Hello,

We inspect and string power lines for grid operators, and survey and patrol the routes in between. We need a battery-powered hexacopter drone for this work and expect to take 300 a year.

It must carry 12 kg, released in the air on command, and leave room beneath it on the ground for a load 300 mm wide and 300 mm tall. On patrol, carrying only its stabilised zoom camera, it should fly for 60 minutes. Our permission stops at 50 kg take-off mass. Control and video must reach 10 km in open country.

Crews drive to site in a van. Packed, the craft must pass a 1.2 m opening and stand under a 900 mm shelf with everything left on it. One person makes it ready without tools. Spread out, it has to fit a 3 m square pad. Landings on rough ground are hard, so please allow for twice its weight on landing at the full 50 kg.

We fly in light rain and at dusk, so it needs to shed water and show lights. Batteries are changed many times a day and must come out without opening the craft. If a motor or the end of an arm is damaged, we want to change it in the field without opening the central electronics.

The build cost should stay near 6,500 dollars, with batteries, camera and radio included.

The manufacturer is a general light-engineering firm. It has machining, sheet, tube, welding and finishing in house, and regular suppliers for castings, forgings, stampings, extrusions, plastics, rubber, composites, springs and electronics.

Please send us a proposal.

Regards,
Head of flight operations

## Design

**What the brief asks of the airframe**

I budget 26 kg empty, so 38 kg with the load. The structure is sized for the 50 kg ceiling:

- Hover: 50 × 9.81 / 6 = 82 N a rotor. I choose rotors of 137 N, which gives 1.7 times the weight at 50 kg.
- Landing at 2 g: 50 × 9.81 × 2 / 4 = 245 N on each of four legs.

**Decisions**

1. **Large, slow propellers.** Two folding blades sweep 812 mm. At 26 kg the ideal hover power is 6 × 42.5 N × 5.8 m/s = 1.48 kW. Propellers of 610 mm would need 1.97 kW. On a 1,750 mm motor circle neighbouring motors stand 875 apart, which leaves 63 mm between discs and a span of 2,562 mm.

2. **Two battery packs, not three.** Two 12S 30 Ah packs hold 2,664 Wh and weigh 11.8 kg. A third adds 50 % energy but raises hover power by 36 %, so it buys about 10 % more time for half as much again in batteries. The cost aim rules it out.

3. **Direct-drive motors.** A smaller geared motor would add a reducer and its wear at six places. At 100 rpm/V a motor gives 0.0955 N m/A. Full thrust takes 54 A, or 5.2 N m against a peak rating of 5. Torque follows thrust, so hovering with the load at 38 kg takes 5.2 × 62 / 137 = 2.4 N m against 2.8 rated; at 50 kg it would be 3.1. Thrust passes from the bell to the shaft's head, and from a clip to the lower of two 6901 bearings.

4. **Arms that fold down.** Folding sideways would be flatter, but the hinges lie 390 mm apart round the hub and each motor is 485 mm from its hinge, so arms folded close round the hub would each run into the next one's hinge. Folded down, the outer arm reaches 547 mm below a hinge that is 605 mm up, and its tip hangs 58 mm off the ground.

5. **A hinge that thrust closes.** The pin lies 29 mm under the tube's axis. Full thrust makes 137 N × 485 mm = 66 N m and presses the joint's flat faces together. The latch holds only the arm's weight: about 6.6 N m over 55 mm, or 120 N. Its 6.5° hooks are self-locking and take up wear. Disc springs add about 3 N m of friction, which takes nearly half the arm's weight off the hand that lowers it.

6. **Aluminium arm tubes.** Carbon tube would be lighter, but it costs more, and the price aim decides for 7075. The inner tube is 35 × 1.5: at the root clamp's mouth 137 N × 727 mm / 1,268 mm³ = 79 MPa. The outer tube is 35 × 1: at the fold's collar 137 N × 437 mm / 883 mm³ = 68 MPa. Yield is about 500. The tubes are bonded into closed sockets, and a snug cross bolt clocks and retains each.

7. **A flat-plate hub under a light cover.** Two 3 mm plates, 50 mm apart, hold six root clamps. A moulded or cast hub would need a large tool for 300 a year. A formed canopy sheds rain, and a 208 mm hatch under it lets every module out. The satellite antenna stands on a mast, clear of the power wiring.

8. **Batteries below, load below them.** Packs on top would have to come out through the canopy. In an open cage under the hub they slide out to the rear after one strap and one power plug each, and the small plug that links the two. The release hook sits under their tray, 412 mm above the ground, with its pin midway between the legs' braces: 20 mm off centre, a 300 mm load would touch one of them.

9. **Tube legs.** Two bent skids of 22 × 3 tube share two cross beams. A landing on one skid sets their size: at 2 g the moment at a beam's mouth is then 490 N × 224 mm = 110 N m, or 146 MPa against 240, where 18 × 2.5 tube would see 264 and bend. Even if all of it reached the outer bolt hole, the stress would be about 210 MPa. The tube takes beams 30 mm deep, and the cage hangs low enough for its front and the pack leads to clear their bolts. Braces join the legs 302 mm up, where the bending is lower and weld-softened metal can carry it. They leave 340 mm between them for the load.

10. **Wires inside the arms.** A power pair and a signal lead run in one 10 mm sleeve through grommets in the fold. Three turns of helix in the outer tube store 48 mm of slack for folding. The speed controller sits on the arm in the rotor's wash, and the leads unplug there. Full throttle draws 6 × 54 = 324 A, or 162 A for each pack's 180 A plug.

**How the pieces are made**

- Hub plates, cage, battery tray and gimbal bracket: routed 7075 sheet, anodised. Side walls and shelf: routed phenolic laminate.
- Root clamps, pod mounts and controller trays: sawn from aluminium extrusions, since 1,800 of each a year repay a die. Their profiles stay constant along the arm, and bores and steps are cut afterwards.
- Fold halves, latches, blade clamps: milled 7075. Controller bands: milled 6061.
- Motor bases and bells: turned, then milled. Shafts and fold pins: turned and ground. Fold bushes: turned bronze. Lamp holders, mast foot, blade bushes and spacers: turned.
- Blades, fairings, motor caps, controller covers: moulded glass-filled nylon. Lenses: moulded polycarbonate. The controller cover's sides lean 8° and the lens's 1.5°, so that they leave the mould.
- Canopy: vacuum-formed ABS, because 300 a year don't repay an injection mould of that size.
- Skids and braces: 6061 tube bent in the T4 temper, welded, aged to T6, then powder-coated.
- Pads, gasket, lead grommet and cable clamps: die-cut foam and rubber. Skid and wire sleeves: cut from extruded tube. Blade washers: stamped. Circuit boards: made to our layout by the electronics supplier. Rails, rods, posts, leg beams: sawn or turned bar. Arm tubes: ground 7075 tube, sawn, drilled and reamed.
- Bought: packs, motor stators and magnet rings, bearings, speed controllers, flight controller, 10 km radio, regulators, antennas, gimbal camera, release hook, arming button, plugs, springs and screws.

**Order of assembly**

1. Build and balance the motors. Build folds and propellers on the bench.
2. Fit each outer tube with its mount, motor, controller and lamp. Bond both tubes into the fold in a jig that levels the motor, then draw in the wires.
3. Screw board, standoffs and arms to the lower plate. Plug in the arms, then fit arming button, modules and flight controller.
4. Fit legs, cage, side walls and upper plate.
5. Fit the gimbal, propellers, mast and canopy, then packs, straps and plugs.

In the field, an outer arm comes off by unplugging its leads under the controller's cover, drawing them back and pulling the fold pin. Refitting it takes a small clamp and a dummy pin, because the fold's disc springs press with 2.2 kN.

**Check against the brief**

- 12 kg load: met on thrust, 822 N against 373 N of weight at 38 kg. At the 42 kg feared below, hover takes 2.6 N m of the motors' 2.8 rated, so their heating has to be measured. Its release in the air is to be tested.
- Room for the load: met, 412 mm under the hook and 340 mm between the braces, which leaves 20 mm on each side of a 300 mm load slung from its middle.
- 60 minutes on patrol: a miss by estimate; forward flight is to be tested, with no margin. An hour of still hover at 26 kg would need 56 % efficiency from pack to air and leave nothing in reserve. I expect to miss it in still hover and to come near it only in forward flight. The 44 minutes estimated below empty the packs. To hover for an hour on these packs and land with a fifth of the charge left, the empty craft may weigh only 30 kg × (0.8 × 44 / 60)^(2/3) = 21 kg. Would you pay for a lighter airframe and denser packs together, or accept shorter patrols?
- 50 kg take-off: met, 38 kg by budget. The aluminium airframe may bring the empty craft to about 30 kg. That still gives 42 kg loaded, but hover without the load would fall to an estimated 44 minutes.
- 10 km link: the radio's rating; to be tested.
- Packed size: met, about 1,035 mm across against 1,200, and 769 mm high against 900.
- 3 m pad: met, 2,562 mm.
- No tools to make ready: met, with latches and friction-held blades. One person can raise each arm with (6.6 + 3) N m / 485 mm = 20 N at the motor, and lift the craft down without its packs, at 14 kg by budget, or about 18 kg if the empty craft comes to 30 kg.
- 2 g landing at 50 kg: met by calculation at the beam and bolt hole if a skid's two legs share it, even with one skid taking it all: 490 N × 224 mm / 753 mm³ = 146 MPa, and about 210 at the bolt hole, against 240. One leg alone would see 981 N × 224 mm / 753 mm³ = 292 MPa and bend. How much the skid passes to its other leg has to be worked out, and the tube made stronger if that is too little. Uneven landings are still to be tested, as are the welds, estimated at 61 MPa against 110 with one skid taking it all.
- Light rain: to be tested. The motors have caps but no rubbing seals.
- Lights: fitted at all six arm ends; visibility to be tested.
- Battery change without opening the craft: met, from the open cage under the hub.
- Motor or outer arm change without opening the hub: met, though the arm needs the clamp and dummy pin in the field kit. The price of bonding is that a tube and its fold half are one spare.
- Cost: not costed; a full parts list must be priced against the 6,500 dollars before release. Two packs, aluminium tubes, flat plates, extrusions and the formed canopy serve it.

Other weak spots: full thrust sits slightly above the motor's peak torque rating and above the arm plug's 45 A continuous rating, so bursts must be short. For the torque, the speed controllers' 70 A limit must also come down to 5 / 0.0955 = 52 A, which leaves about 132 N a rotor, or the motor must be stronger. Above about 45 kg even hover exceeds the motors' continuous rating, so flight at 50 kg needs motors rated for 3.1 N m. The blade hinge's 0.7 mm gap accepts only the light 0.5 mm wave washer. There is no stop switch: the remote cuts the motors and pulling both plugs isolates the craft. Whoever works at those plugs reaches in under the two rear propellers, which a stray command could start, so an arming button in the tail keeps all six motors dead until half a minute after it is pressed, when the hand is clear, and again from the moment the remote cuts them. The flight controller heeds the button only while the motors are dead, so a loose contact can't stop them in flight, and only once it has been held for two seconds and let go, so a shorted one can't free them. This lock rests on the controller's program and is to be tested.

design.py (build123d, millimetres) builds the pieces and their assembly, and ends with product, the parts list, where each made piece names the folder of its shop programs. Its other words: bodies: what moves as one, the first standing still; joins: how the copies of a body hold; joints: a tree, each at 0 in the pose drawn; stops: copies that meet at the end of a range; springs: their two ends; cables: drawn only; order: each copy with the way it comes from, and how far; show: about six seconds of the product at work; in_place: wound, tied or threaded where it sits; carries: the load of its use; yearly: how many are made in a year; spec: the ratings, loads, sizes and flows of such a product; drives: what moves each axis; tools: tool points with their payload; balances: it walks, flies, swims or balances. Part 1 of 4:

FILE: design.py
"""Long-endurance industrial hexacopter: 1,750 motor circle, 32 inch folding propellers, 12 kg of payload.

The nose is +y. On an arm, x runs outward along the tube's axis and z is up.
"""
from collections import namedtuple
from functools import cache
from math import acos, asin, atan2, cos, degrees, hypot, pi, radians, sin, tan

from build123d import *


UP, DOWN, OUT, IN, LEFT, RIGHT = (0, 0, 1), (0, 0, -1), (1, 0, 0), (-1, 0, 0), (0, 1, 0), (0, -1, 0)
SIDES = (1, -1)
CORNERS = [(1, 1), (-1, 1), (-1, -1), (1, -1)]
STANDING = (Align.CENTER, Align.CENTER, Align.MIN)
HANGING = (Align.CENTER, Align.CENTER, Align.MAX)

# Metric threads: pitch and clearance hole. A screw that has no lock nut is set with medium thread-locker.
PITCH = {3: 0.5, 4: 0.7, 5: 0.8, 6: 1.0}
CLEAR = {3: 3.4, 4: 4.5, 5: 5.5}
FITTED = 3.1  # reamed for an M3 cross bolt that clocks a tube in its collar
SINK_D = 6.8  # takes the head of ISO 10642 M3
LEAD = 0.4  # lead-in chamfer of bores and spigots
CENTRE_HOLE = 1.8  # depth of the 60 degree centre in a turned pin or shaft

Drilled = namedtuple("Drilled", "at along d depth kind", defaults=["plain"])  # kind: plain, sink, ream, tap, blind tap

# Skeleton
ARMS = range(6)
ARM_ANGLES = [60 * k for k in ARMS]
WALL_ANGLES = [a + 30 for a in ARM_ANGLES]
ARM_Z, FOLD_R, MOTOR_R = 634, 390, 875
ROTOR_ANGLES = [93, 161, 63, 87, 144, 36]

TUBE_D, SEAT_D = 35, 35.08  # the tube is bought centreless ground to h9
INNER_WALL, OUTER_WALL = 1.5, 1
COLLAR_D, COLLAR_FLAT, SLIT = 40, 19.2, 1.5
TUBE_START, TUBE_END = 110, 31  # from the centre; past the motor's axis
PACK_LEAD_D, POWER_D, SIGNAL_D, PHASE_D, LEAD_D = 6.3, 4.4, 3.3, 3.3, 2.5
LOOM_D, LOOM_Z, LOOM_WIRES = 10, -8, [(2.25, -1.2), (-2.25, -1.2), (0, 2.3)]  # an arm's braided sleeve, and the places of minus, plus and signal in it
SLACK_R, SLACK_TURNS = 9, 3  # the loom lies in a helix in the outer tube, which gives the fold 48 of slack
GRIP_T, GRIP, GRIP_SLIT = 3, 0.3, 0.8  # the rubber that holds the leads, how much smaller its holes are, and the slit that lets it go round them

SHEET, ROOT_H = 3, 50
FLOOR_Z, ROOF_Z = ARM_Z - ROOT_H / 2, ARM_Z + ROOT_H / 2
BELLY_Z = FLOOR_Z - SHEET
HUB_WALL, BOSS_R, BOSS_HALF, BOSS_ROUND, HUB_COVE = 160, 173, 46, 10, 3
LOWER_INSET, UPPER_INSET, HATCH_D = 3, 6, 208  # every module and plug comes out through the hatch
WALL_AT, WALL_LENGTH, TAB_AT, TAB_LENGTH, SLOT_W = 148, 106, 24, 16, 3.3
STANDOFF_D, STANDOFF_R, STANDOFF_THREAD, PILLAR_EDGE = 6, 128, 10, 0.3
EAR_R, EAR_W, MAST_ANGLE, WHIP_ANGLE, AERIAL_ANGLE = 181, 22, 30, 330, 210
JACK_SIDE, JACK_Z, JACK_HOLE = 16, 640, 6.5
ARMING_AT, ARMING_CASE = (-38, -138), (12, 12, 14)  # the arming button stands on the floor at the tail, and its plunger points down
GROMMET_HOLE, GROMMET_D, GROMMET_LIP = 40, 52, 3
NOSE_WAY, TAIL_WAY, MAST_WAY, WHIP_WAY = (0, 140), (0, -140), (112, 83), (112, -83)  # cable ways through the lower plate
WAY_BORE, WAY_D, WAY_LIP_D = 11, 14, 18  # their grommet, which passes a signal plug

# Root clamp and fairing
ROOT_R, ROOT_LENGTH, ROOT_W, ROOT_WAIST, WAIST_H = 130, 36, 46, 20, 22
ROOT_SCREW_X, ROOT_SCREW_Y, ROOT_PINCH_Z = 13, 19, 21.3
FAIRING_R, FAIRING_WALL, FAIRING_LAND, FAIRING_BORE = 149, 1.8, 3, 35.2
FAIRING_ROWS = [(0, 24.9, 4), (16, 24.6, 4), (32, 23.8, 6), (48, 22, 11), (64, 20.4, 16.5), (80, 19.7, 19.5), (83, 19.6, 19.5)]  # x, half width, corner radius

# Canopy
CANOPY_WALL, SKIRT_Z, DECK_Z, CROWN_Z, SKIRT_DRAFT, DECK_ROUND, CROWN_ROUND = 2, 610, 668, 703, 3, 4, 3
CROWN_TOP = [(0, 120), (98, 76), (104, -15), (74, -108), (0, -123)]  # nose, front corner, flank, rear corner, tail
CROWN_FOOT = [(0, 150), (115, 98), (130, -15), (87, -135), (0, -151)]
CHEEK_PEAK, CHEEK_FOOT = (92, 70, 702), [(68, 130), (123, 83), (149, -15), (84, -127), (50, -40)]
WINDOW_W, WINDOW_TOP, NOTCH_W, NOTCH_TOP = 52, 660, 13, 647
CANOPY_SCREW_Z, CANOPY_SCREW_ANGLES, CANOPY_POST_D, CANOPY_POST_L, CANOPY_FLANGE_D, CANOPY_FLANGE = 645, (90, 270), 6, 8, 9, 1.5
GASKET_W, GASKET_T, GASKET_INSET = 4, 5.5, 6.5

# Fold: x = 0 where the two faces meet
FOLD_LENGTH, FOLD_FLANGE, FOLD_FLOOR, FOLD_BOLT_X = 48, 17, 6, 42
FOLD_BORE = 35.2  # a closed socket, with room for 0.1 of epoxy all round the tube
FOLD_RECESS_D, FOLD_RECESS, FOLD_WAY_Z = 30, 3, -5  # a pocket in each face keeps the loom from being pinched, and a grommet guides it
HINGE_Z, EYE_R, FORK_W, TONGUE_W, FOLD_RANGE = -29, 8, 34, 14, 90
CHIN = -HINGE_Z - COLLAR_D / 2
PIN_D, PIN_PLAY, PIN_HEAD_D, PIN_HEAD_H, PIN_GROOVE_D, PIN_GROOVE_W, PIN_TAIL = 8, 0.06, 11, 1.5, 6, 0.75, 2.5
BUSH_D, BUSH_PRESS, BUSH_L, BUSH_FLANGE_D, BUSH_FLANGE = 10, 0.04, 6.5, 15, 1
DISC_D, DISC_BORE, DISC_T, DISC_FREE, DISCS = 16, 8.2, 0.9, 1.25, 2  # DIN 2093 A16, nested
DISC_SQUEEZE = 0.3  # their drag brakes the arm as it is lowered and keeps it folded
CHEEK_RAMP, CHEEK_RAMP_L = 0.4, 1.5  # leads the free disc springs in between the fork's cheeks
BUSH_FACE, DISC_STACK = TONGUE_W / 2 + BUSH_FLANGE, DISC_FREE - DISC_SQUEEZE + (DISCS - 1) * DISC_T
LUG_W, LUG_TOP, LUG_COVE, DOWEL_D, DOWEL_L, DOWEL_Z, PIVOT_X, CATCH_X = 12, 30.5, 4.1, 4, 20, 26, 9, 8
LATCH_W, LATCH_GAP, LATCH_TOP, LATCH_ROOF, LATCH_NOSE, LATCH_TAIL, LATCH_FOOT, LATCH_TIP = 20, 12.4, 37, 33.5, -19.5, 29, 21.5, 29.5
HOOK_W, HOOK_TOE, HOOK_LAND, HOOK_ROOF, HOOK_WEDGE, PIVOT_PLAY, DOWEL_PRESS = 4.8, 23.5, 1.8, 30.3, 6.5, 0.05, 0.02  # the wedge's angle is self-locking
SPRING_X, SPRING_D, SPRING_WIRE, SPRING_COILS, SPRING_FREE, SPRING_SEAT_D = 23, 7.5, 0.9, 6, 21, 8
SPRING_FOOT, SPRING_HEAD = 18.5, 35
LATCH_REST, LATCH_RANGE = -6, 16  # the latch's roof meets the tongue's lug at these angles: at its front when the arm is folded, at its rear under the thumb
LUG_STOPS = [(x, DOWEL_Z + (LATCH_ROOF - DOWEL_Z - (x - PIVOT_X) * sin(radians(a))) / cos(radians(a))) for x, a in ((0, LATCH_REST), (FOLD_FLANGE, LATCH_RANGE))]

# Pod: x = 0 on the motor's axis
MOUNT_START, MOUNT_END, TONGUE_START, TONGUE_Z = -45, 44, -66, 18.5
PAD_Z, PAD_T, PAD_HALF, PAD_D, HEAD_W = 24, 4, 32, 76, 32
GUSSET_HALF, GUSSET_Z, GUSSET_COVE, LEDGE_Z = 15, 5, 10, 12
KEEL_W, KEEL_Z, FOOT_W, FOOT_T, FOOT_Z, FOOT_START, FOOT_END = 14, -21, 32, 2.5, -37, -35, 20
POD_PINCH_XS, POD_PINCH_Z, POD_BOLT_XS, LAMP_SCREW_X = (-24, 9), -26, (-38, 0), 38
CLIP_ROOM_D, CLIP_ROOM_DEPTH, MOTOR_PCD = 21, 4, 66
TRAY_START, TRAY_END, TRAY_W, TRAY_T = -166, -53, 48, 3
TRAY_FINS = [(22.3, 24, 13), (17, 18.6, 15)]  # from y, to y, down to z
BAND_X, BAND_W, BAND_D, BAND_BORE, COVER_SCREW_X, COVER_SCREW_Y = -152, 12, 39, 35.2, -61, 11
COVER_Z = PAD_Z + TRAY_T
COVER_H, COVER_WALL, COVER_DRAFT, COVER_ROUND, COVER_EDGE = 13, 1.6, 8, 5, 3.5
HUMP_X, HUMP_L, HUMP_W, HUMP_H, HUMP_DRAFT = -139, 42, 37, 4, 25
FIN_START, FIN_PEAK, FIN_END, FIN_H, FIN_T, FIN_PITCH, FINS = -120, -88, -66, 5, 1.4, 7, 5
WELL_D, WELL_FLOOR, PHASE_WAY_W, PHASE_WAY_H, PHASE_Z = 6.4, 2.5, 12.4, 8, 32
ESC_START, ESC_END, ESC_W, ESC_H, ESC_BAY_X, ESC_BAY_W = -145, -68, 40, 10.5, -116, 26  # the leads come up into a bay between its two capacitors
POWER_BULLET, PHASE_BULLET, BULLET_DEPTH, POWER_PITCH, PHASE_PITCH, ESC_POWER_Z, ESC_SIGNAL_Z = 5.5, 4, 8, 7, 5, 3.6, 8.4  # its sockets
FEED_X, FEED_D, FEED_BORE, FEED_Z = -133, 20, 16, 12.5
HOLDER_START, HOLDER_SPIGOT, HOLDER_D, HOLDER_T, HOLDER_LIP_D, HOLDER_LIP, HOLDER_BORE = 32, 34.95, 41, 4, 37.3, 2, 23
LENS_X = MOUNT_END + HOLDER_T
LENS_D, LENS_H, LENS_WALL, LENS_DRAFT, LENS_EDGE, LENSLET_R, LENSLET_D = 41.6, 14, 2, 1.5, 4, 9.5, 8
FLUTES, FLUTE_RADII, FLUTE_W, DIMPLE_D, FLUTE_DEPTH = 16, (12, 19), 1.8, 8, 0.5
LAMP_BOARD_D, LAMP_BOARD_T, LAMP_LEDS = 34, 1.6, 6

# Motor: z = 0 under its base
MOTOR_D, BASE_SEAT_D, BASE_CONE, BASE_FLOOR, BASE_RIM, BASE_WALL = 102, 74, 4, 6, 12, 1.5
BEARING_BORE, BEARING_D, BEARING_W, BEARING_RING = 12, 24, 6, 15.8  # 6901 ZZ, with C3 clearance for its tight seat
BEARING_PRESS, JOURNAL_PLAY, PRELOAD_H = 0.02, 0.02, 0.6  # an N7 seat stays tight 60 K warmer; the shaft slides in; a wave washer's fitted height
TOWER_D, TOWER_FOOT_D, TOWER_TOP, TOWER_LIP, TOWER_LIP_D = 32, 36, 27, 1.5, 21
BEARING_TOP = TOWER_TOP - TOWER_LIP
BASE_WINDOW, BASE_SPOKE, BASE_NOTCH, WINDOW_ROUND = (21, 45), 11, 16, 4.5
STATOR_D, STATOR_Z, STATOR_H, STATOR_YOKE_D, STATOR_SLOTS, COIL_SIZE, COIL_R = 90, 13.5, 12, 62, 36, (10.5, 4.6, 16), 37.3
RING_D, RING_H, AIR_GAP, MAGNETS, MAGNET_T, MAGNET_W, BOND = 98, 13, 0.5, 42, 2, 5.6, 0.05
BELL_Z, BELL_ROOF, BELL_TOP, BELL_STEP_D, BELL_HUB_D, BELL_HUB_TOP = 13, 28.5, 31, 94, 40, 44
BELL_WINDOW, BELL_SPOKE, BELL_SPOKES = (25, 44), 7, 6
SHAFT_PRESS, SHAFT_HEAD_D, SHAFT_HEAD_H, SHAFT_TAIL, CLIP_GROOVE_D, CLIP_GROOVE_W = 0.03, 16, 2, 3.2, 9, 1.15
SHIM_D, SHIM_T = 16, 0.3
PILOT_D, PILOT_H = 10, 2.8  # propeller seat with a 10 pilot
CAP_D, CAP_RIM_Z, CAP_TOP, CAP_WALL, CAP_COLLAR_D, CAP_VANES, CAP_VANE_T, CAP_PLAY = 98, 33, 41, 1.5, 44, 12, 1.3, 0.15

# Propeller: 32 x 11 inch
BLADE_HINGE, ROOT_T, ROOT_HALF, SHANK_T, NECK, BLADE_BOLT = 35, 10, 16, 6, 17, 5
ROOT_GROOVE, ROOT_WEB, ROOT_DRAFT = (10.4, 12.9), 4.4, 2  # a groove in each face cores the eye out, under its washer
CLAMP_T, CLAMP_HALF, POST_IN, POST_OUT, POST_W, WASHER_T, WASHER_D = 3, 14, 11, 18.5, 22, 0.5, 28
WAVE_D, WAVE_BORE, WAVE_T, WAVE_GAP, BOLT_WASHER = 24, 13, 0.5, 0.7, (10, 5.3, 1)  # DIN 137 M12 sets the blade's friction; ISO 7089 M5
POST_H = ROOT_T / 2 + WASHER_T + WAVE_GAP / 2
BLADE_BUSH_D, BLADE_BUSH_BORE, BLADE_EYE = 12, 5.2, 12.2
SPIGOT_D, SPIGOT_PLAY, SPIGOT_L = 8, 0.03, 2.8  # the bush stands in both plates and takes the blade's pull; the bolt only draws them tight on its shoulders
HUB_SCREW = (14.5, 5.5)  # on a 31 circle
CLAMP_Z = BELL_HUB_TOP + CLAMP_T
BLADE_Z, PROP_TOP = CLAMP_Z + WAVE_GAP + WASHER_T + ROOT_T / 2, CLAMP_Z + 2 * POST_H + CLAMP_T
POST_CORNER = (POST_OUT - BLADE_HINGE, POST_W / 2)
BLADE_RANGE = round(degrees(atan2(*POST_CORNER[::-1]) - asin(ROOT_HALF / hypot(*POST_CORNER))), 1)
BLADE_ROWS = [
    (NECK, ROOT_HALF, -ROOT_HALF, 0, SHANK_T, SHANK_T, 0), (40, 17, -21, 9, 5.6, 3, -1), (68, 22, -35, 16, 4.8, 1.4, -1), (102, 27, -44, 16, 4.5, 1.1, -1),
    (145, 26, -41, 13.5, 4.3, 1, 0), (205, 23, -34, 10.5, 3.9, 1, 1), (270, 19, -27, 8.5, 3.2, 1, 2.5), (333, 13, -19, 7, 2.4, 1, 4), (358, 9, -14, 6.5, 1.9, 1, 4.7), (371, 2, -8, 6, 1.3, 1, 5)]
AIRFOIL = [(0, 0), (0.05, 0.42), (0.15, 0.8), (0.33, 1), (0.55, 0.87), (0.8, 0.47), (1, 0)]  # along the chord, share of the arch

# Landing gear
LEG_D, LEG_WALL, LEG_BEND, BEAM, BEAM_LENGTH, BEAM_BORE, LEG_START, LEG_BOLT_X = 22, 3, 60, 30, 176, 22.25, 4, 20
LEG_Y, LEG_ROOT_X, LEG_Z = ROOT_R * sin(pi / 3), ROOT_R * cos(pi / 3), BELLY_Z - BEAM / 2
SLEEVE_D, SLEEVE_LENGTH = 40, 484
HIP, HEEL = Vector(136, LEG_Y, LEG_Z), Vector(312, 329, SLEEVE_D / 2)
LEG_PATH = [(LEG_START, LEG_Y, LEG_Z), tuple(HIP), tuple(HEEL), (HEEL.X, -HEEL.Y, HEEL.Z), (HIP.X, -LEG_Y, LEG_Z), (LEG_START, -LEG_Y, LEG_Z)]
BRACE_D, BRACE_WALL, BRACE_BEND, BRACE_Z, BRACE_X, BRACE_Y = 16, 1.5, 50, 302, 178, 178
KNEE = HIP + (HEEL - HIP) * ((LEG_Z - BRACE_Z) / (LEG_Z - HEEL.Z))
BRACE_PATH = [tuple(KNEE), (BRACE_X, BRACE_Y, BRACE_Z), (BRACE_X, -BRACE_Y, BRACE_Z), (KNEE.X, -KNEE.Y, BRACE_Z)]

# Battery cage and packs
CAGE_X, CAGE_HALF, CAGE_POST, CAGE_BAR, CAGE_BARS_Z, SILL_TOP, SILL_HALF = 99, 100, 14, 8, (474, 504, 534), 451, 116
DECK_TRAY_Z, TRAY_HALF = 438, 124
RAIL, RAIL_LENGTH, RAIL_UP_YS, RAIL_SIDE_YS = 10, 190, (-60, 0, 60), (-85, -30, 30, 85)
RAIL_X = CAGE_X - RAIL / 2
ROD_D, ROD_Y, ROD_Z = 6, 110, 427
FRONT_Y, FRONT_TOP, FRONT_RIM, FRONT_BRACE, FRONT_SCREW_XS = 110, 571, 12, 10, (-82, -28, 28, 82)  # the front braces the cage sideways, and is the packs' stop
CROSS_RAIL_Y, CROSS_RAIL_ZS = FRONT_Y + SHEET + RAIL / 2, (DECK_TRAY_Z + SHEET + RAIL / 2, FRONT_TOP - RAIL / 2)
PACK_PAD, PACK_PAD_XS = (18, 230, 2), (28, 88)  # from the tray's rear edge, so that a pack starts on them
PACK, PACK_X, PACK_ROUND, PACK_Z = (96, 216, 120), 49, 6, DECK_TRAY_Z + SHEET + PACK_PAD[2]
STRAP_X, STRAP_W, STRAP_T, STRAP_SLOT = 67, 20, 1.5, (24, 4)
VENT, VENT_XS, VENT_YS = (28, 8), (-64, 64), (-80, -60, -40, -20, 0, 20, 40, 60, 80)
PLUG, PLUG_X, PLUG_Z, PLUG_NOSE, LEAD_PITCH = (36, 44, 20), 24, 495, (28, 14, 10), 9
LINK_X, LINK_Z, LINK_LOOP, LINK_PLUG = 22, 471, (-150, 379), (14, 8, 6)  # the thin lead that hangs between the packs
HOOK, HOOK_SCREW, HOOK_PIN_D, HOOK_PIN_Z, HOOK_STROKE, HOOK_FORK_X, HOOK_FORK_W = (72, 36, 26), (28, 12), 6, -18, 12, 20, 9
HOOK_SOCKETS, HOOK_SOCKET_Z = {"signal": -6, "12 V": 6}, -9

# Avionics
PDB, PDB_SCREW, SPACER_H, PDB_PAD_R, PDB_PAD_GAP = (108, 84, 2), (48, 36), 6, 25.5, 10.9
XT90, XT90_NOSE, XT90_SEAT = (21, 10.3, 24), (18.2, 7.8, 9.5), 15  # Amass XT90 plug: width, height, length; the XT90PW socket's nose, and its shoulder ahead of the pads
KEY_BEVEL, CONTACT_GRIP = 2.5, 0.06
PDB_Z, PACK_LEAD_HOLE, ARM_LEAD_HOLE = FLOOR_Z + SPACER_H, 5.4, 3.8
PDB_TAP, SENSE_TAP = (46, 23), (0, 37)  # a fused tap at each corner; the packs' voltage
POST_LENGTH = 28
SHELF_Z = PDB_Z + PDB[2] + POST_LENGTH
PILOT, PILOT_PAD = (70, 46, 20), (64, 40, 4)
PILOT_Z, SOCKET = SHELF_Z + SHEET + PILOT_PAD[2], (8, 5, 4)
ARM_SOCKETS = [(27, 0), (14, 16), (-14, 16), (-27, 0), (-14, -16), (14, -16)]
PILOT_SOCKETS = {"5 V 1": (-27, 16), "gimbal": (0, 16), "satellite": (27, 16), "5 V 2": (-14, 0), "sense": (0, 0), "hook": (14, 0), "pack 2": (-27, -16), "radio": (0, -16), "pack 1": (27, -16)}
RADIO, RADIO_Y, RADIO_SOCKETS = (50, 36, 14), -87, {"video": (-14, 0), "link": (0, 0), "12 V": (14, 0)}
REGULATOR, REGULATOR_R, REGULATOR_SOCKETS = (24, 40, 10), 88, {"in": (-6, 0), "out": (4, 12), "second out": (4, -12)}
REGULATOR_ANGLES = {"payload": 30, "5 V 1": 150, "5 V 2": 210, "radio": 330}

# Mast and antennas
MAST_D, MAST_FOOT_D, MAST_FOOT_NECK, MAST_FOOT_SHOULDER, MAST_FOOT_H, MAST_SOCKET, MAST_TOP, GNSS_D, GNSS_H = 6, 16, 9, 20, 56, 18, 758, 62, 14
MAST_SCREW_AT, MAST_PIN_D, MAST_PIN_L, MAST_PIN_IN = 4.5, 2, 10, 7  # two screws and two cross pins set the compass's heading
RIB_START, RIB_END, RIB_BOLT_R = 123, 190, 142  # a rib under the ear lifts the mast's ringing above the rotors' 64 Hz
AERIAL_D, AERIAL_R, AERIAL_LENGTH, WHIP_D, WHIP_LENGTH = 11, 183, 135, 4, 100

# Gimbal: 96 x 79 x 120, with its pan axis through the origin
GIMBAL_Y, BRACKET_START, BRACKET_W, BRACKET_NECK = 245, 128.5, 88, 56
BRACKET_BOLTS = [(s * 19, y) for s in SIDES for y in (133, 142)]
ISOLATOR_AT, ISOLATOR_D, ISOLATOR_H = 32, 11, 15
GIMBAL_Z = BELLY_Z - SHEET - ISOLATOR_H
GIMBAL_CASE, GIMBAL_SOCKETS, GIMBAL_SOCKET_Z = 54, {"video": -11, "control": 0, "12 V": 11}, -11.5
CAMERA_DROP, CAMERA_AHEAD, CAMERA_D = 99, 15, 42


def polar(r, angle, side=0):
    """A place r out along a direction, and side to the left of it."""
    a = radians(angle)
    return r * cos(a) - side * sin(a), r * sin(a) + side * cos(a)


def toward(at, way):
    """A place whose z points along way."""
    return Plane(origin=tuple(at), z_dir=tuple(way)).location


def outline(points, plane=Plane.XY):
    """A flat face through (x, y) corners; a third number rounds that corner."""
    with BuildSketch(plane) as sketch:
        Polygon(*[p[:2] for p in points], align=None)
        for p in points:
            if len(p) > 2:
                fillet(sketch.vertices().sort_by_distance(p[:2])[0], p[2])
    return sketch.sketch


def profile(points):
    """Half a section through a round piece, as (radius, z) corners."""
    return outline(points, Plane.XZ)


def drill(holes):
    """The holes as a solid, to be cut from the piece being built. A blind thread's core runs on for three pitches."""
    with BuildPart(mode=Mode.PRIVATE) as tools:
        for hole in holes:
            with Locations(toward(hole.at, hole.along)):
                Cylinder(hole.d / 2, hole.depth, align=STANDING)
                if hole.kind == "blind tap":
                    Cylinder((hole.d - PITCH[hole.d]) / 2, hole.depth + 3 * PITCH[hole.d], align=STANDING)
                if hole.kind == "sink":
                    Cone(SINK_D / 2, hole.d / 2, (SINK_D - hole.d) / 2, align=STANDING)
    return tools.part


def sheet_holes(places, d=CLEAR[3], kind="plain", below=False):
    return [Drilled((*p, 0 if below else SHEET), UP if below else DOWN, d, SHEET, kind) for p in places]


def cross_hole(x, half=COLLAR_FLAT):
    return Drilled((x, half, 0), RIGHT, FITTED, 2 * half, "ream")


def bent(points, radius):
    """The centre line of a tube that is bent at each inner point."""
    corners, edges = [Vector(p) for p in points], []
    last = corners[0]
    for before, corner, after in zip(corners, corners[1:], corners[2:]):
        a, b = (corner - before).normalized(), (after - corner).normalized()
        half = radians(a.get_angle(b)) / 2
        start, end = corner - a * radius * tan(half), corner + b * radius * tan(half)
        edges += [Edge.make_line(last, start), Edge.make_three_point_arc(start, corner + (b - a).normalized() * radius * (1 / cos(half) - 1), end)]
        last = end
    return Wire([*edges, Edge.make_line(last, corners[-1])])


def eased(rows, count):
    """Rows on smooth curves through the given ones, closer together toward both ends."""
    rates = [[(v - u) / (b[0] - a[0]) for u, v in zip(a, b)] for a, b in zip(rows, rows[1:])]
    slopes = [[1] + [0] * (len(rows[0]) - 1), *([2 * p * q / (p + q) if p * q > 0 else 0 for p, q in zip(a, b)] for a, b in zip(rates, rates[1:])), rates[-1]]
    out = []
    for i in range(count):
        share = i / (count - 1)
        x = rows[0][0] + (rows[-1][0] - rows[0][0]) * (share - 0.09 * sin(2 * pi * share))
        k = min(sum(r[0] <= x for r in rows[1:]), len(rows) - 2)
        h = rows[k + 1][0] - rows[k][0]
        t = (x - rows[k][0]) / h
        out.append([(1 + 2 * t) * (1 - t) ** 2 * a + t * (1 - t) ** 2 * h * p + t * t * (3 - 2 * t) * b + t * t * (t - 1) * h * q for a, b, p, q in zip(rows[k], rows[k + 1], slopes[k], slopes[k + 1])])
    return out


# ---------------------------------------------------------------- Hub

def hub_outline(inset, z=0):
    """The hub in plan: a hexagon with a round-cornered boss at each arm."""
    half, front = BOSS_HALF - inset, BOSS_R - inset
    back = (HUB_WALL - inset - half * sin(pi / 6)) / cos(pi / 6)
    corners = [(back, -half, HUB_COVE + inset), (front, -half, BOSS_ROUND - inset), (front, half, BOSS_ROUND - inset), (back, half, HUB_COVE + inset)]
    return outline([(*polar(x, a, y), r) for a in ARM_ANGLES for x, y, r in corners], Plane.XY.offset(z))


def tab_slots():
    with BuildSketch() as slots:
        with PolarLocations(WALL_AT + SHEET / 2, 6, WALL_ANGLES[0]), GridLocations(0, 2 * TAB_AT, 1, 2):
            SlotCenterToCenter(TAB_LENGTH, SLOT_W, rotation=90)
    return slots.sketch


ROOT_SCREWS = [polar(ROOT_R + i * ROOT_SCREW_X, a, j * ROOT_SCREW_Y) for a in ARM_ANGLES for i, j in CORNERS]
STANDOFFS = [polar(STANDOFF_R, a) for a in WALL_ANGLES]
PDB_POSTS = [(i * PDB_SCREW[0], j * PDB_SCREW[1]) for i, j in CORNERS]
RAIL_SCREWS = [(s * RAIL_X, y) for s in SIDES for y in RAIL_UP_YS]
LEG_ROOT_BOLTS = [(i * LEG_ROOT_X, j * LEG_Y) for i, j in CORNERS]
LEG_INNER_BOLTS = [(i * LEG_BOLT_X, j * LEG_Y) for i, j in CORNERS]
MAST_EAR, WHIP_EAR = polar(EAR_R, MAST_ANGLE), polar(EAR_R, WHIP_ANGLE)
RIB_SCREW_RS = [STANDOFF_R, RIB_BOLT_R, EAR_R - MAST_SCREW_AT, EAR_R + MAST_SCREW_AT]
RIB_SCREWS = [polar(r, MAST_ANGLE) for r in RIB_SCREW_RS]
SUNK_SCREWS = [p for p in ROOT_SCREWS + STANDOFFS if p not in RIB_SCREWS]
WAYS = [NOSE_WAY, TAIL_WAY, MAST_WAY, WHIP_WAY]
LOWER_PLATE_HOLES = [*sheet_holes(SUNK_SCREWS, kind="sink", below=True), *sheet_holes(PDB_POSTS + RAIL_SCREWS + BRACKET_BOLTS + RIB_SCREWS, below=True),
                     *sheet_holes([*LEG_ROOT_BOLTS, *LEG_INNER_BOLTS, WHIP_EAR], CLEAR[4], below=True), *sheet_holes([ARMING_AT], JACK_HOLE, below=True)]
UPPER_PLATE_HOLES = sheet_holes(ROOT_SCREWS + STANDOFFS)


def make_lower_plate():
    with BuildPart() as plate:
        with BuildSketch() as blank:
            add(hub_outline(LOWER_INSET))
            for angle in (MAST_ANGLE, WHIP_ANGLE):
                SlotCenterPoint(polar(WALL_AT, angle), polar(EAR_R, angle), EAR_W)
            fillet([blank.vertices().sort_by_distance(polar(HUB_WALL - LOWER_INSET, a, s * EAR_W / 2))[0] for a in (MAST_ANGLE, WHIP_ANGLE) for s in SIDES], 2 * HUB_COVE)
            add(tab_slots(), mode=Mode.SUBTRACT)
            Circle(GROMMET_HOLE / 2, mode=Mode.SUBTRACT)
            with Locations(*WAYS):
                Circle(WAY_D / 2, mode=Mode.SUBTRACT)
        extrude(amount=SHEET)
        add(drill(LOWER_PLATE_HOLES), mode=Mode.SUBTRACT)
    return plate.part


def make_upper_plate():
    with BuildPart() as plate:
        with BuildSketch():
            add(hub_outline(UPPER_INSET))
            add(tab_slots(), mode=Mode.SUBTRACT)
            Circle(HATCH_D / 2, mode=Mode.SUBTRACT)
        extrude(amount=SHEET)
        add(drill(UPPER_PLATE_HOLES), mode=Mode.SUBTRACT)
    return plate.part


SIDE_WALL_HOLES = [*sheet_holes([(0, CANOPY_SCREW_Z - ARM_Z)], CANOPY_POST_D + 0.1), *sheet_holes([(JACK_SIDE, JACK_Z - ARM_Z)], JACK_HOLE)]


def make_side_wall():  # the holes that a wall doesn't use vent the hub behind the canopy's skirt
    with BuildPart() as wall:
        with BuildSketch():
            Rectangle(WALL_LENGTH, ROOT_H)
            with GridLocations(2 * TAB_AT, 0, 2, 1):
                Rectangle(TAB_LENGTH, ROOT_H + 2 * SHEET)
                with GridLocations(TAB_LENGTH + 4, ROOT_H, 2, 2):
                    Circle(2, mode=Mode.SUBTRACT)  # reliefs at the tabs' roots
        extrude(amount=SHEET)
        add(drill(SIDE_WALL_HOLES), mode=Mode.SUBTRACT)
    return wall.part


CANOPY_POST_HOLES = [Drilled((0, 0, CANOPY_POST_L), DOWN, 3, CANOPY_POST_L + CANOPY_FLANGE, "tap")]


def make_canopy_post():
    with BuildPart() as post:
        Cylinder(CANOPY_POST_D / 2, CANOPY_POST_L, align=STANDING)
        chamfer(post.edges().sort_by(Axis.Z)[-1], PILLAR_EDGE)
        Cylinder(CANOPY_FLANGE_D / 2, CANOPY_FLANGE, align=HANGING)
        add(drill(CANOPY_POST_HOLES), mode=Mode.SUBTRACT)
    return post.part


def make_lead_grommet():  # shuts the floor's hole and takes the pull off the pack leads, which go in from its rim
    with BuildPart() as seal:
        with BuildSketch():
            Circle(GROMMET_D / 2)
            with GridLocations(LEAD_PITCH, 0, 4, 1):
                Circle((PACK_LEAD_D - GRIP) / 2, mode=Mode.SUBTRACT)
                Rectangle(GRIP_SLIT, GROMMET_D, align=(Align.CENTER, Align.MIN), mode=Mode.SUBTRACT)
        extrude(amount=GRIP_T)
    return seal.part


def end_threads(length, depth=STANDOFF_THREAD):
    return [Drilled((0, 0, 0), UP, 3, depth, "blind tap"), Drilled((0, 0, length), DOWN, 3, depth, "blind tap")]


def pillar(length, holes):
    with BuildPart() as part:
        Cylinder(STANDOFF_D / 2, length, align=STANDING)
        chamfer(part.edges().filter_by(GeomType.CIRCLE), PILLAR_EDGE)
        add(drill(holes), mode=Mode.SUBTRACT)
    return part.part


def make_standoff():
    return pillar(ROOT_H, end_threads(ROOT_H))


def make_shelf_post():
    return pillar(POST_LENGTH, end_threads(POST_LENGTH))


def make_board_spacer():
    return pillar(SPACER_H, [Drilled((0, 0, 0), UP, CLEAR[3], SPACER_H)])


SHELF_HOLES = sheet_holes(PDB_POSTS)


def make_shelf():
    with BuildPart() as shelf:
        with BuildSketch():
            RectangleRounded(*PDB[:2], 6)
        extrude(amount=SHEET)
        add(drill(SHELF_HOLES), mode=Mode.SUBTRACT)
    return shelf.part


def make_distribution_board():
    with BuildPart() as board:
        with BuildSketch():
            Rectangle(*PDB[:2])
            with Locations(*PDB_POSTS):
                Circle(1.6, mode=Mode.SUBTRACT)
            with GridLocations(LEAD_PITCH, 0, 4, 1):  # the packs' leads
                Circle(PACK_LEAD_HOLE / 2, mode=Mode.SUBTRACT)
            with PolarLocations(PDB_PAD_R, len(ARMS)), GridLocations(0, PDB_PAD_GAP, 1, 2):  # the arms' sockets
                Circle(ARM_LEAD_HOLE / 2, mode=Mode.SUBTRACT)
        extrude(amount=PDB[2])
    return board.part


def soft_pad(length, width, thickness):
    with BuildPart() as pad:
        with BuildSketch():
            RectangleRounded(length, width, 4)
        extrude(amount=thickness)
    return pad.part


def make_damping_pad():
    return soft_pad(*PILOT_PAD)


def make_gasket():  # keeps blown rain off the hatch; soft open-cell polyurethane, 10 kPa at a quarter's squeeze, so 45 N seats the canopy
    with BuildPart() as gasket:
        with BuildSketch():
            add(hub_outline(GASKET_INSET))
            offset(amount=-GASKET_W, kind=Kind.ARC, mode=Mode.SUBTRACT)
        extrude(amount=GASKET_T)
    return gasket.part


def crown_outline(points, z, inset):
    nose, front, flank, rear, tail = [(x * (1 - inset / hypot(x, y)), y * (1 - inset / hypot(x, y))) for x, y in points]
    other = lambda p: (-p[0], p[1])
    with BuildSketch(Plane.XY.offset(z)) as sketch:
        with BuildLine():
            ThreePointArc(other(front), nose, front)
            ThreePointArc(front, flank, rear)
            ThreePointArc(rear, tail, other(rear))
            ThreePointArc(other(rear), other(flank), other(front))
        make_face()
    return sketch.sketch


def cheek_outline(side, share, wall):
    """A level section through the facet beside the crown, share of the way from its foot to its peak; with wall, through its inside."""
    nose, front, flank, rear, inner = [(side * (x + (CHEEK_PEAK[0] - x) * share - wall / 4), y + (CHEEK_PEAK[1] - y) * share - wall / 4) for x, y in CHEEK_FOOT]
    with BuildSketch(Plane.XY.offset(DECK_Z + (CHEEK_PEAK[2] - DECK_Z) * share - 1.1 * wall)) as sketch:
        with BuildLine():
            ThreePointArc(front, flank, rear)
            Polyline(rear, inner, nose, front)
        make_face()
    return sketch.sketch


def canopy_body(wall=0, foot=0):
    """The canopy as a solid, its origin on the skirt's lower edge; with wall, the room inside, run on by foot."""
    lean = tan(radians(SKIRT_DRAFT))
    with BuildPart() as body:
        loft([hub_outline(wall - foot * lean, SKIRT_Z - foot), hub_outline(wall + (DECK_Z - wall - SKIRT_Z) * lean, DECK_Z - wall)], ruled=True)
        fillet(body.edges().group_by(Axis.Z)[-1], DECK_ROUND - wall)
        loft([crown_outline(CROWN_FOOT, DECK_Z - wall, 0.45 * wall), crown_outline(CROWN_TOP, CROWN_Z - wall, 0.45 * wall)], ruled=True)
        fillet(body.edges().group_by(Axis.Z)[-1], CROWN_ROUND - wall)
        for side in SIDES:
            loft([cheek_outline(side, share, wall) for share in (0, 0.9)], ruled=True)
    return body.part.moved(Pos(0, 0, -SKIRT_Z))


CANOPY_SCREW_R = HUB_WALL - (CANOPY_SCREW_Z - 3 - SKIRT_Z) * tan(radians(SKIRT_DRAFT))
CANOPY_HOLES = [Drilled((*polar(CANOPY_SCREW_R, a), CANOPY_SCREW_Z - SKIRT_Z), (*polar(-1, a), 0), CLEAR[3], 2 * CANOPY_WALL) for a in CANOPY_SCREW_ANGLES]
CANOPY_WINDOWS = [*[(a, BOSS_R - 3, 0, WINDOW_W, WINDOW_TOP - SKIRT_Z) for a in ARM_ANGLES],  # direction, distance, to the side, width, height
                  (AERIAL_ANGLE, HUB_WALL - 2, JACK_SIDE, NOTCH_W, NOTCH_TOP - SKIRT_Z)]


def make_canopy():
    with BuildPart() as canopy:
        add(canopy_body())
        add(canopy_body(CANOPY_WALL, 1), mode=Mode.SUBTRACT)
        for angle, r, side, width, height in CANOPY_WINDOWS:
            with Locations(Pos(*polar(r, angle, side)) * Rot(0, 0, angle)):
                Box(12, width, 2 * height, mode=Mode.SUBTRACT)
        add(drill(CANOPY_HOLES), mode=Mode.SUBTRACT)
    return canopy.part


# ---------------------------------------------------------------- Arms

ROOT_CLAMP_HOLES = [*[Drilled((i * ROOT_SCREW_X, j * ROOT_SCREW_Y, s * ROOT_H / 2), (0, 0, -s), 3, 9, "blind tap") for s in SIDES for i, j in CORNERS],
                    Drilled((0, 0, -ROOT_H / 2), UP, 4, (ROOT_H - SEAT_D) / 2 + 0.2, "tap"), cross_hole(0, ROOT_WAIST),
                    Drilled((0, ROOT_W / 2, ROOT_PINCH_Z), RIGHT, CLEAR[3], ROOT_W)]


def root_clamp_section(bore=SEAT_D):
    with BuildSketch(Plane.YZ) as section:
        RectangleRounded(ROOT_W, ROOT_H, 1)
        with GridLocations(2 * ROOT_WAIST + 10, 0, 2, 1):
            RectangleRounded(10, WAIST_H, 2, mode=Mode.SUBTRACT)
        Circle(bore / 2, mode=Mode.SUBTRACT)
    return section.sketch


def make_root_clamp():
    with BuildPart() as clamp:
        extrude(root_clamp_section(), amount=ROOT_LENGTH / 2, both=True)
        with Locations(toward((ROOT_LENGTH / 2, 0, 0), IN)):
            Cone(SEAT_D / 2 + LEAD, SEAT_D / 2 - LEAD, 2 * LEAD, align=STANDING, mode=Mode.SUBTRACT)
        Box(ROOT_LENGTH, SLIT, ROOT_H / 2, align=STANDING, mode=Mode.SUBTRACT)
        add(drill(ROOT_CLAMP_HOLES), mode=Mode.SUBTRACT)
    return clamp.part


def fairing_body(wall=0):
    """The flare from the square root to the round tube; with wall, the room inside."""
    with BuildPart() as body:
        for x, half, corner in FAIRING_ROWS[:-1] if wall else FAIRING_ROWS:
            with BuildSketch(Plane.YZ.offset(x)):
                RectangleRounded(2 * (half - wall), 2 * (half - wall), corner - wall)
        loft()
        if wall:
            with BuildSketch(Plane.YZ.offset(FAIRING_ROWS[-1][0])):
                Circle(FAIRING_BORE / 2)
            extrude(amount=-FAIRING_LAND)
    return body.part


def make_root_fairing():
    with BuildPart() as fairing:
        add(fairing_body())
        add(fairing_body(FAIRING_WALL), mode=Mode.SUBTRACT)
    return fairing.part


INNER_TUBE_LENGTH = FOLD_R - FOLD_FLOOR - TUBE_START
OUTER_TUBE_START = FOLD_R + FOLD_FLOOR
OUTER_TUBE_LENGTH = MOTOR_R + TUBE_END - OUTER_TUBE_START
INNER_TUBE_HOLES = [cross_hole(r - TUBE_START, TUBE_D / 2) for r in (ROOT_R, FOLD_R - FOLD_BOLT_X)]
OUTER_TUBE_HOLES = [*[cross_hole(r - OUTER_TUBE_START, TUBE_D / 2) for r in (FOLD_R + FOLD_BOLT_X, *(MOTOR_R + x for x in POD_BOLT_XS))],
                    Drilled((MOTOR_R + FEED_X - OUTER_TUBE_START, 0, TUBE_D / 2), DOWN, FEED_D, 6)]


def arm_tube(length, wall, holes):
    with BuildPart() as tube:
        with BuildSketch(Plane.YZ):
            Circle(TUBE_D / 2)
            Circle(TUBE_D / 2 - wall, mode=Mode.SUBTRACT)
        extrude(amount=length)
        add(drill(holes), mode=Mode.SUBTRACT)
    return tube.part


def make_inner_tube():
    return arm_tube(INNER_TUBE_LENGTH, INNER_WALL, INNER_TUBE_HOLES)


def make_outer_tube():
    return arm_tube(OUTER_TUBE_LENGTH, OUTER_WALL, OUTER_TUBE_HOLES)


def make_cable_clamp():  # goes round the finished loom like a split bung, shuts the tube's inner end and takes the loom's pull off its plugs
    with BuildPart() as clamp:
        with BuildSketch():
            Circle((TUBE_D + GRIP) / 2 - INNER_WALL)
            with Locations((0, LOOM_Z)):
                Circle((LOOM_D - GRIP) / 2, mode=Mode.SUBTRACT)
                Rectangle(GRIP_SLIT, TUBE_D, align=(Align.CENTER, Align.MAX), mode=Mode.SUBTRACT)
        extrude(amount=GRIP_T)
    return clamp.part


def collar_section():
    """A collar round the tube, with a flat each side for a cross bolt."""
    with BuildSketch() as section:
        Circle(COLLAR_D / 2)
        Rectangle(2 * COLLAR_FLAT, COLLAR_D, mode=Mode.INTERSECT)
    return section.sketch


def fold_holes(eye_d, eye_w, dowel_x):
    return [cross_hole(FOLD_BOLT_X), Drilled((0, eye_w / 2, HINGE_Z), RIGHT, eye_d, eye_w, "ream"), Drilled((dowel_x, LUG_W / 2, DOWEL_Z), RIGHT, DOWEL_D - DOWEL_PRESS, LUG_W, "ream")]


FORK_HOLES, TONGUE_HOLES = fold_holes(PIN_D, FORK_W, CATCH_X), fold_holes(BUSH_D, TONGUE_W, PIVOT_X)
FOLD_WAY = Drilled((FOLD_FLOOR, 0, FOLD_WAY_Z), IN, WAY_D, FOLD_FLOOR - FOLD_RECESS)


def fold_half(eye, eye_w, lug, holes):
    """Socket, flange, latch lug and hinge eye; eye gives the corners that stand out past the face, and lug those of the lug's top."""
    gusset = [(4, -EYE_R, EYE_R), (FOLD_FLANGE, CHIN - 4), (FOLD_FLANGE, CHIN), (0, CHIN), (0, EYE_R)]
    with BuildPart() as half:
        with BuildSketch(Plane.YZ):
            add(collar_section())
        extrude(amount=FOLD_LENGTH)
        with BuildSketch(Plane.YZ) as flange:
            add(collar_section())
            Rectangle(LUG_W, DOWEL_Z, align=(Align.CENTER, Align.MIN))
            Rectangle(FORK_W, COLLAR_D / 2, align=(Align.CENTER, Align.MAX))
            fillet([v for v in flange.vertices() if COLLAR_D / 4 < abs(v.Y) < COLLAR_D / 2 - 0.1], LUG_COVE)
        extrude(amount=FOLD_FLANGE)
        extrude(outline([(FOLD_FLANGE, DOWEL_Z), (0, DOWEL_Z), *lug], Plane.XZ), amount=LUG_W / 2, both=True)
        extrude(outline([(x, HINGE_Z + z, *r) for x, z, *r in eye + gusset], Plane.XZ), amount=eye_w / 2, both=True)
        recess, seat = FOLD_RECESS_D / 2, FOLD_BORE / 2
        revolve(outline([(0, 0), (0, recess + LEAD), (LEAD, recess), (FOLD_RECESS, recess), (FOLD_RECESS, 0)]), Axis.X, mode=Mode.SUBTRACT)
        revolve(outline([(FOLD_FLOOR, 0), (FOLD_FLOOR, seat), (FOLD_LENGTH - LEAD, seat), (FOLD_LENGTH, seat + LEAD), (FOLD_LENGTH, 0)]), Axis.X, mode=Mode.SUBTRACT)
        add(drill([*holes, FOLD_WAY]), mode=Mode.SUBTRACT)
    return half.part


def make_fold_fork():
    gap, middle = 2 * BUSH_FACE + DISC_STACK, -DISC_STACK / 2
    with BuildPart() as fork:
        add(fold_half([(-EYE_R, EYE_R, 6.5), (-EYE_R, -EYE_R, EYE_R)], FORK_W, [(0, LUG_TOP), (FOLD_FLANGE, LUG_TOP)], FORK_HOLES))
        with Locations((0, middle, -COLLAR_D / 2)):  # the gap for the tongue, its bushes and the disc springs
            Box(FOLD_LENGTH, gap, COLLAR_D, align=HANGING, mode=Mode.SUBTRACT)
        mouth = [(0, gap / 2 + CHEEK_RAMP), (0, -gap / 2 - CHEEK_RAMP), (CHEEK_RAMP_L, -gap / 2), (CHEEK_RAMP_L, gap / 2)]  # a ramp at each cheek's tip
        extrude(outline(mouth, Plane((-EYE_R, middle, -COLLAR_D / 2))), amount=COLLAR_D, dir=DOWN, mode=Mode.SUBTRACT)
    return fork.part

def make_fold_tongue():
    with BuildPart() as tongue:
        add(fold_half([(-3.5, EYE_R, 2), (-CHIN, 0), (-CHIN, -EYE_R, 1)], TONGUE_W, LUG_STOPS, TONGUE_HOLES))  # its nose stops on the fork's chin when the arm hangs
        with Locations((SPRING_X, 0, SPRING_FOOT)):
            Cylinder(SPRING_SEAT_D / 2, 3, align=STANDING, mode=Mode.SUBTRACT)
    return tongue.part


PIN_R, PIN_GRIP = (PIN_D - PIN_PLAY) / 2, FORK_W + 0.2
PIN_LENGTH = PIN_GRIP + PIN_GROOVE_W + PIN_TAIL


def make_fold_pin():
    with BuildPart() as pin:
        revolve(profile([(0, -PIN_HEAD_H), (PIN_HEAD_D / 2, -PIN_HEAD_H), (PIN_HEAD_D / 2, 0), (PIN_R, 0), (PIN_R, PIN_LENGTH - LEAD), (PIN_R - LEAD, PIN_LENGTH),
                         (CENTRE_HOLE * tan(pi / 6), PIN_LENGTH), (0, PIN_LENGTH - CENTRE_HOLE)]))
        with BuildSketch(Plane.XY.offset(PIN_GRIP)):  # groove for DIN 6799 6
            Circle(PIN_D)
            Circle(PIN_GROOVE_D / 2, mode=Mode.SUBTRACT)
        extrude(amount=PIN_GROOVE_W, mode=Mode.SUBTRACT)
    return pin.part


def make_fold_bush():
    seat = (BUSH_D + BUSH_PRESS) / 2
    with BuildPart() as bush:
        revolve(profile([(PIN_D / 2, -BUSH_FLANGE), (BUSH_FLANGE_D / 2, -BUSH_FLANGE), (BUSH_FLANGE_D / 2, 0), (seat, 0), (seat, BUSH_L - 0.6), (seat - 0.3, BUSH_L), (PIN_D / 2, BUSH_L)]))
    return bush.part


LATCH_HOLES = [Drilled((PIVOT_X, LATCH_W / 2, DOWEL_Z), RIGHT, DOWEL_D + PIVOT_PLAY, LATCH_W, "ream")]


def make_latch():
    """Its nose rides over the catch pin as the arm is raised. Its hooks are eccentric to the pivot: the spring wedges them in until the fold's faces are tight, and further as they wear."""
    reach, wedge = CATCH_X + PIVOT_X, radians(HOOK_WEDGE)
    with BuildPart() as latch:
        with BuildSketch(Plane.XZ):
            toe = -CATCH_X - DOWEL_D / 2 - HOOK_LAND
            add(outline([(LATCH_NOSE, LATCH_TOP, 1.5), (LATCH_NOSE, LATCH_TIP), (toe, HOOK_TOE, 2), (0, HOOK_TOE), (PIVOT_X - 4, LATCH_FOOT),
                         (PIVOT_X + 5, LATCH_FOOT, 3), (FOLD_FLANGE + 2, DOWEL_Z + 2, 3), (LATCH_TAIL, LATCH_TIP), (LATCH_TAIL, LATCH_TOP, 1.5)]))
            with BuildSketch(mode=Mode.SUBTRACT) as hook:
                with Locations((reach * cos(wedge) - CATCH_X, DOWEL_Z - reach * sin(wedge))):
                    Circle(reach + DOWEL_D / 2)
                with Locations((HOOK_W - CATCH_X - DOWEL_D / 2, HOOK_ROOF)):
                    Rectangle(2 * HOOK_W, HOOK_ROOF - LATCH_FOOT, align=(Align.MAX, Align.MAX), mode=Mode.INTERSECT)
                fillet(hook.vertices().group_by(Axis.Y)[-1], 1.05)
        extrude(amount=LATCH_W / 2, both=True)
        with Locations((0, 0, LATCH_ROOF)):
            Box(2 * FOLD_LENGTH, LATCH_GAP, LATCH_ROOF, align=HANGING, mode=Mode.SUBTRACT)
        with Locations((SPRING_X, 0, SPRING_HEAD)):
            Cylinder(SPRING_SEAT_D / 2, 3, align=HANGING, mode=Mode.SUBTRACT)
        add(drill(LATCH_HOLES), mode=Mode.SUBTRACT)
    return latch.part


def ring(outer, inner, height):
    with BuildPart() as part:
        with BuildSketch():
            Circle(outer / 2)
            Circle(inner / 2, mode=Mode.SUBTRACT)
        extrude(amount=height)
    return part.part


def make_latch_spring():
    return ring(SPRING_D, SPRING_D - 2 * SPRING_WIRE, SPRING_HEAD - SPRING_FOOT)


# ---------------------------------------------------------------- Pods

MOTOR_SCREWS = [polar(MOTOR_PCD / 2, 45 + 90 * i) for i in range(4)]
COVER_SCREWS = [(x, s * COVER_SCREW_Y) for x in (COVER_SCREW_X, BAND_X) for s in SIDES]
MOUNT_TOP_HOLES = [*[Drilled((*p, PAD_Z), DOWN, CLEAR[4], PAD_T) for p in MOTOR_SCREWS], *[Drilled((*p, PAD_Z), DOWN, 3, PAD_Z - TONGUE_Z, "tap") for p in COVER_SCREWS[:2]]]
MOUNT_BOLT_HOLES = [cross_hole(x) for x in POD_BOLT_XS]
MOUNT_SIDE_HOLES = [Drilled((LAMP_SCREW_X, COLLAR_FLAT, 0), RIGHT, CLEAR[3], 2 * COLLAR_FLAT), *[Drilled((x, KEEL_W / 2, POD_PINCH_Z), RIGHT, CLEAR[4], KEEL_W / 2) for x in POD_PINCH_XS],
                    *[Drilled((x, 0, POD_PINCH_Z), RIGHT, 4, KEEL_W / 2, "tap") for x in POD_PINCH_XS]]


def mount_section(bore=SEAT_D):
    with BuildSketch(Plane.YZ.offset(TONGUE_START)) as section:
        add(collar_section())
        Rectangle(HEAD_W, PAD_Z, align=(Align.CENTER, Align.MIN))
        Rectangle(KEEL_W, -FOOT_Z, align=(Align.CENTER, Align.MAX))
        flank = [(COLLAR_FLAT, GUSSET_Z), (PAD_HALF, PAD_Z - PAD_T), (PAD_HALF, PAD_Z)]
        Polygon(*flank, *[(-y, z) for y, z in reversed(flank)], align=None)
        with Locations((0, FOOT_Z + FOOT_T / 2)):
            Rectangle(FOOT_W, FOOT_T)
        Circle(bore / 2, mode=Mode.SUBTRACT)
    return section.sketch


def pad_plan():
    """The mount's top: a round pad for the motor on a straight back."""
    with BuildSketch() as plan:
        Circle(PAD_D / 2)
        Rectangle(4 * PAD_D, HEAD_W)
        fillet([v for v in plan.vertices() if abs(v.X) < PAD_D], 6.5)
    return plan.sketch


def make_pod_mount():
    length, reach = MOUNT_END - TONGUE_START, 2 * PAD_HALF
    with BuildPart() as mount:
        extrude(mount_section(), amount=length)
        with BuildSketch(Plane.XY.offset(PAD_Z)):
            Rectangle(2 * length, reach)
            add(pad_plan(), mode=Mode.SUBTRACT)
        extrude(amount=LEDGE_Z - PAD_Z, mode=Mode.SUBTRACT)
        with BuildSketch(Plane.XY.offset(PAD_Z - PAD_T)):  # leaves a gusset on each side, between the motor's screws
            with GridLocations(2 * GUSSET_HALF + length, 2 * COLLAR_FLAT + reach, 2, 2):
                RectangleRounded(length, reach, GUSSET_COVE)
        extrude(amount=-PAD_Z, mode=Mode.SUBTRACT)
        for x, way, z in ((MOUNT_START, Align.MAX, TONGUE_Z), (FOOT_START, Align.MAX, KEEL_Z), (FOOT_END, Align.MIN, KEEL_Z)):
            with Locations((x, 0, z)):
                Box(length, reach, length, align=(way, Align.CENTER, Align.MAX), mode=Mode.SUBTRACT)
        with Locations(toward((MOUNT_END, 0, 0), IN)):
            Cone(SEAT_D / 2 + LEAD, SEAT_D / 2 - LEAD, 2 * LEAD, align=STANDING, mode=Mode.SUBTRACT)
        Box(2 * length, SLIT, length, align=HANGING, mode=Mode.SUBTRACT)
        with Locations((0, 0, PAD_Z)):  # covers the lower bearing and its clip
            Cylinder(CLIP_ROOM_D / 2, CLIP_ROOM_DEPTH, align=HANGING, mode=Mode.SUBTRACT)
        add(drill(MOUNT_TOP_HOLES + MOUNT_SIDE_HOLES + MOUNT_BOLT_HOLES), mode=Mode.SUBTRACT)
    return mount.part


BAND_HOLES = [Drilled((0, y, PAD_Z), DOWN, 3, 7, "blind tap") for _, y in COVER_SCREWS[2:]]


def make_controller_band():
    with BuildPart() as band:
        with BuildSketch(Plane.YZ) as section:
            Circle(BAND_D / 2)
            Rectangle(HEAD_W, PAD_Z, align=(Align.CENTER, Align.MIN))
            fillet([v for v in section.vertices() if 1 < v.Y < PAD_Z - 1], 5)
            Circle(BAND_BORE / 2, mode=Mode.SUBTRACT)
        extrude(amount=BAND_W / 2, both=True)
        add(drill(BAND_HOLES), mode=Mode.SUBTRACT)
    return band.part


TRAY_HOLES = [*[Drilled((*p, COVER_Z), DOWN, CLEAR[3], TRAY_T) for p in COVER_SCREWS], Drilled((FEED_X, 0, COVER_Z), DOWN, FEED_D, TRAY_T)]


def tray_section():
    with BuildSketch(Plane.YZ.offset(TRAY_START)) as section:
        with Locations((0, PAD_Z + TRAY_T / 2)):
            Rectangle(TRAY_W, TRAY_T)
        for inner, outer, tip in TRAY_FINS:
            with Locations(*[(s * (inner + outer) / 2, tip) for s in SIDES]):
                RectangleRounded(outer - inner, PAD_Z + 1 - tip, 0.6, align=(Align.CENTER, Align.MIN))
    return section.sketch


def make_controller_tray():
    with BuildPart() as tray:
        extrude(tray_section(), amount=TRAY_END - TRAY_START)
        add(drill(TRAY_HOLES), mode=Mode.SUBTRACT)
    return tray.part


def cover_fins():
    """Arched ribs along the cover's top."""
    with BuildPart() as fins:
        with BuildSketch(Plane.XY.offset(COVER_H)):
            with Locations(((FIN_START + FIN_END) / 2, 0)), GridLocations(0, FIN_PITCH, 1, FINS):
                Rectangle(FIN_END - FIN_START, FIN_T)
        extrude(amount=FIN_H + 1, taper=1)
        arch = [(FIN_START - 1, COVER_H), (FIN_PEAK, COVER_H + FIN_H + 0.8, 30), (FIN_END - 1, COVER_H)]
        extrude(outline(arch, Plane.XZ), amount=TRAY_W / 2, both=True, mode=Mode.INTERSECT)
    return fins.part


def cover_body(wall=0):
    """The controller's cover as a solid, from z = 0; with wall, the room inside. Both leave the four screw wells out."""
    with BuildPart() as body:
        with BuildSketch():
            with Locations(((TRAY_START + TRAY_END) / 2, 0)):
                RectangleRounded(TRAY_END - TRAY_START - 2 * wall, TRAY_W - 2 * wall, COVER_ROUND + 2 - wall)
        extrude(amount=COVER_H - wall, taper=COVER_DRAFT)
        fillet(body.edges().group_by(Axis.Z)[-1], COVER_EDGE - wall)
        with BuildSketch(Plane.XY.offset(COVER_H - wall)):
            with Locations((HUMP_X, 0)):
                RectangleRounded(HUMP_L - 1.3 * wall, HUMP_W - 1.3 * wall, COVER_ROUND - 0.65 * wall)
        extrude(amount=HUMP_H, taper=HUMP_DRAFT)
        if not wall:
            add(cover_fins())
        top, grow = COVER_H + HUMP_H, tan(radians(1.5))
        with Locations(*[(*p, 0 if wall else WELL_FLOOR) for p in COVER_SCREWS]):
            Cone(WELL_D / 2 + 0.8 * wall, WELL_D / 2 + 0.8 * wall + top * grow, top, align=STANDING, mode=Mode.SUBTRACT)
    return body.part


def cover_openings():
    """The screw holes, and the notch that lets the phase wires out to the motor."""
    with BuildPart() as openings:
        with Locations(*COVER_SCREWS):
            Cylinder(CLEAR[3] / 2, WELL_FLOOR, align=STANDING)
        with BuildSketch():
            with Locations((TRAY_END - 1.5, 0)):
                Rectangle(6, PHASE_WAY_W)
        extrude(amount=PHASE_WAY_H, taper=3)
    return openings.part


def make_controller_cover():
    with BuildPart() as cover:
        add(cover_body())
        add(cover_body(COVER_WALL), mode=Mode.SUBTRACT)
        add(cover_openings(), mode=Mode.SUBTRACT)
    return cover.part


def make_wire_sleeve():
    return ring(FEED_D, FEED_BORE, COVER_Z - FEED_Z)


HOLDER_NECK = MOUNT_END - HOLDER_START
HOLDER_HOLES = [Drilled((0, s * HOLDER_SPIGOT / 2, LAMP_SCREW_X - MOUNT_END), (0, -s, 0), 3, (HOLDER_SPIGOT - HOLDER_BORE) / 2 + 0.2, "tap") for s in SIDES]


def make_lamp_holder():
    bore, spigot, lip = HOLDER_BORE / 2, HOLDER_SPIGOT / 2, HOLDER_LIP_D / 2
    with BuildPart() as holder:
        revolve(profile([(bore, -HOLDER_NECK), (spigot - 2 * LEAD, -HOLDER_NECK), (spigot, 2 * LEAD - HOLDER_NECK), (spigot, 0), (HOLDER_D / 2, 0), (HOLDER_D / 2, HOLDER_T),
                         (lip, HOLDER_T), (lip, HOLDER_T + HOLDER_LIP - LEAD), (lip - LEAD, HOLDER_T + HOLDER_LIP), (bore, HOLDER_T + HOLDER_LIP)]))
        add(drill(HOLDER_HOLES), mode=Mode.SUBTRACT)
    return holder.part


def make_lamp_board():
    with BuildPart() as board:
        Cylinder(LAMP_BOARD_D / 2, LAMP_BOARD_T, align=STANDING)
    return board.part
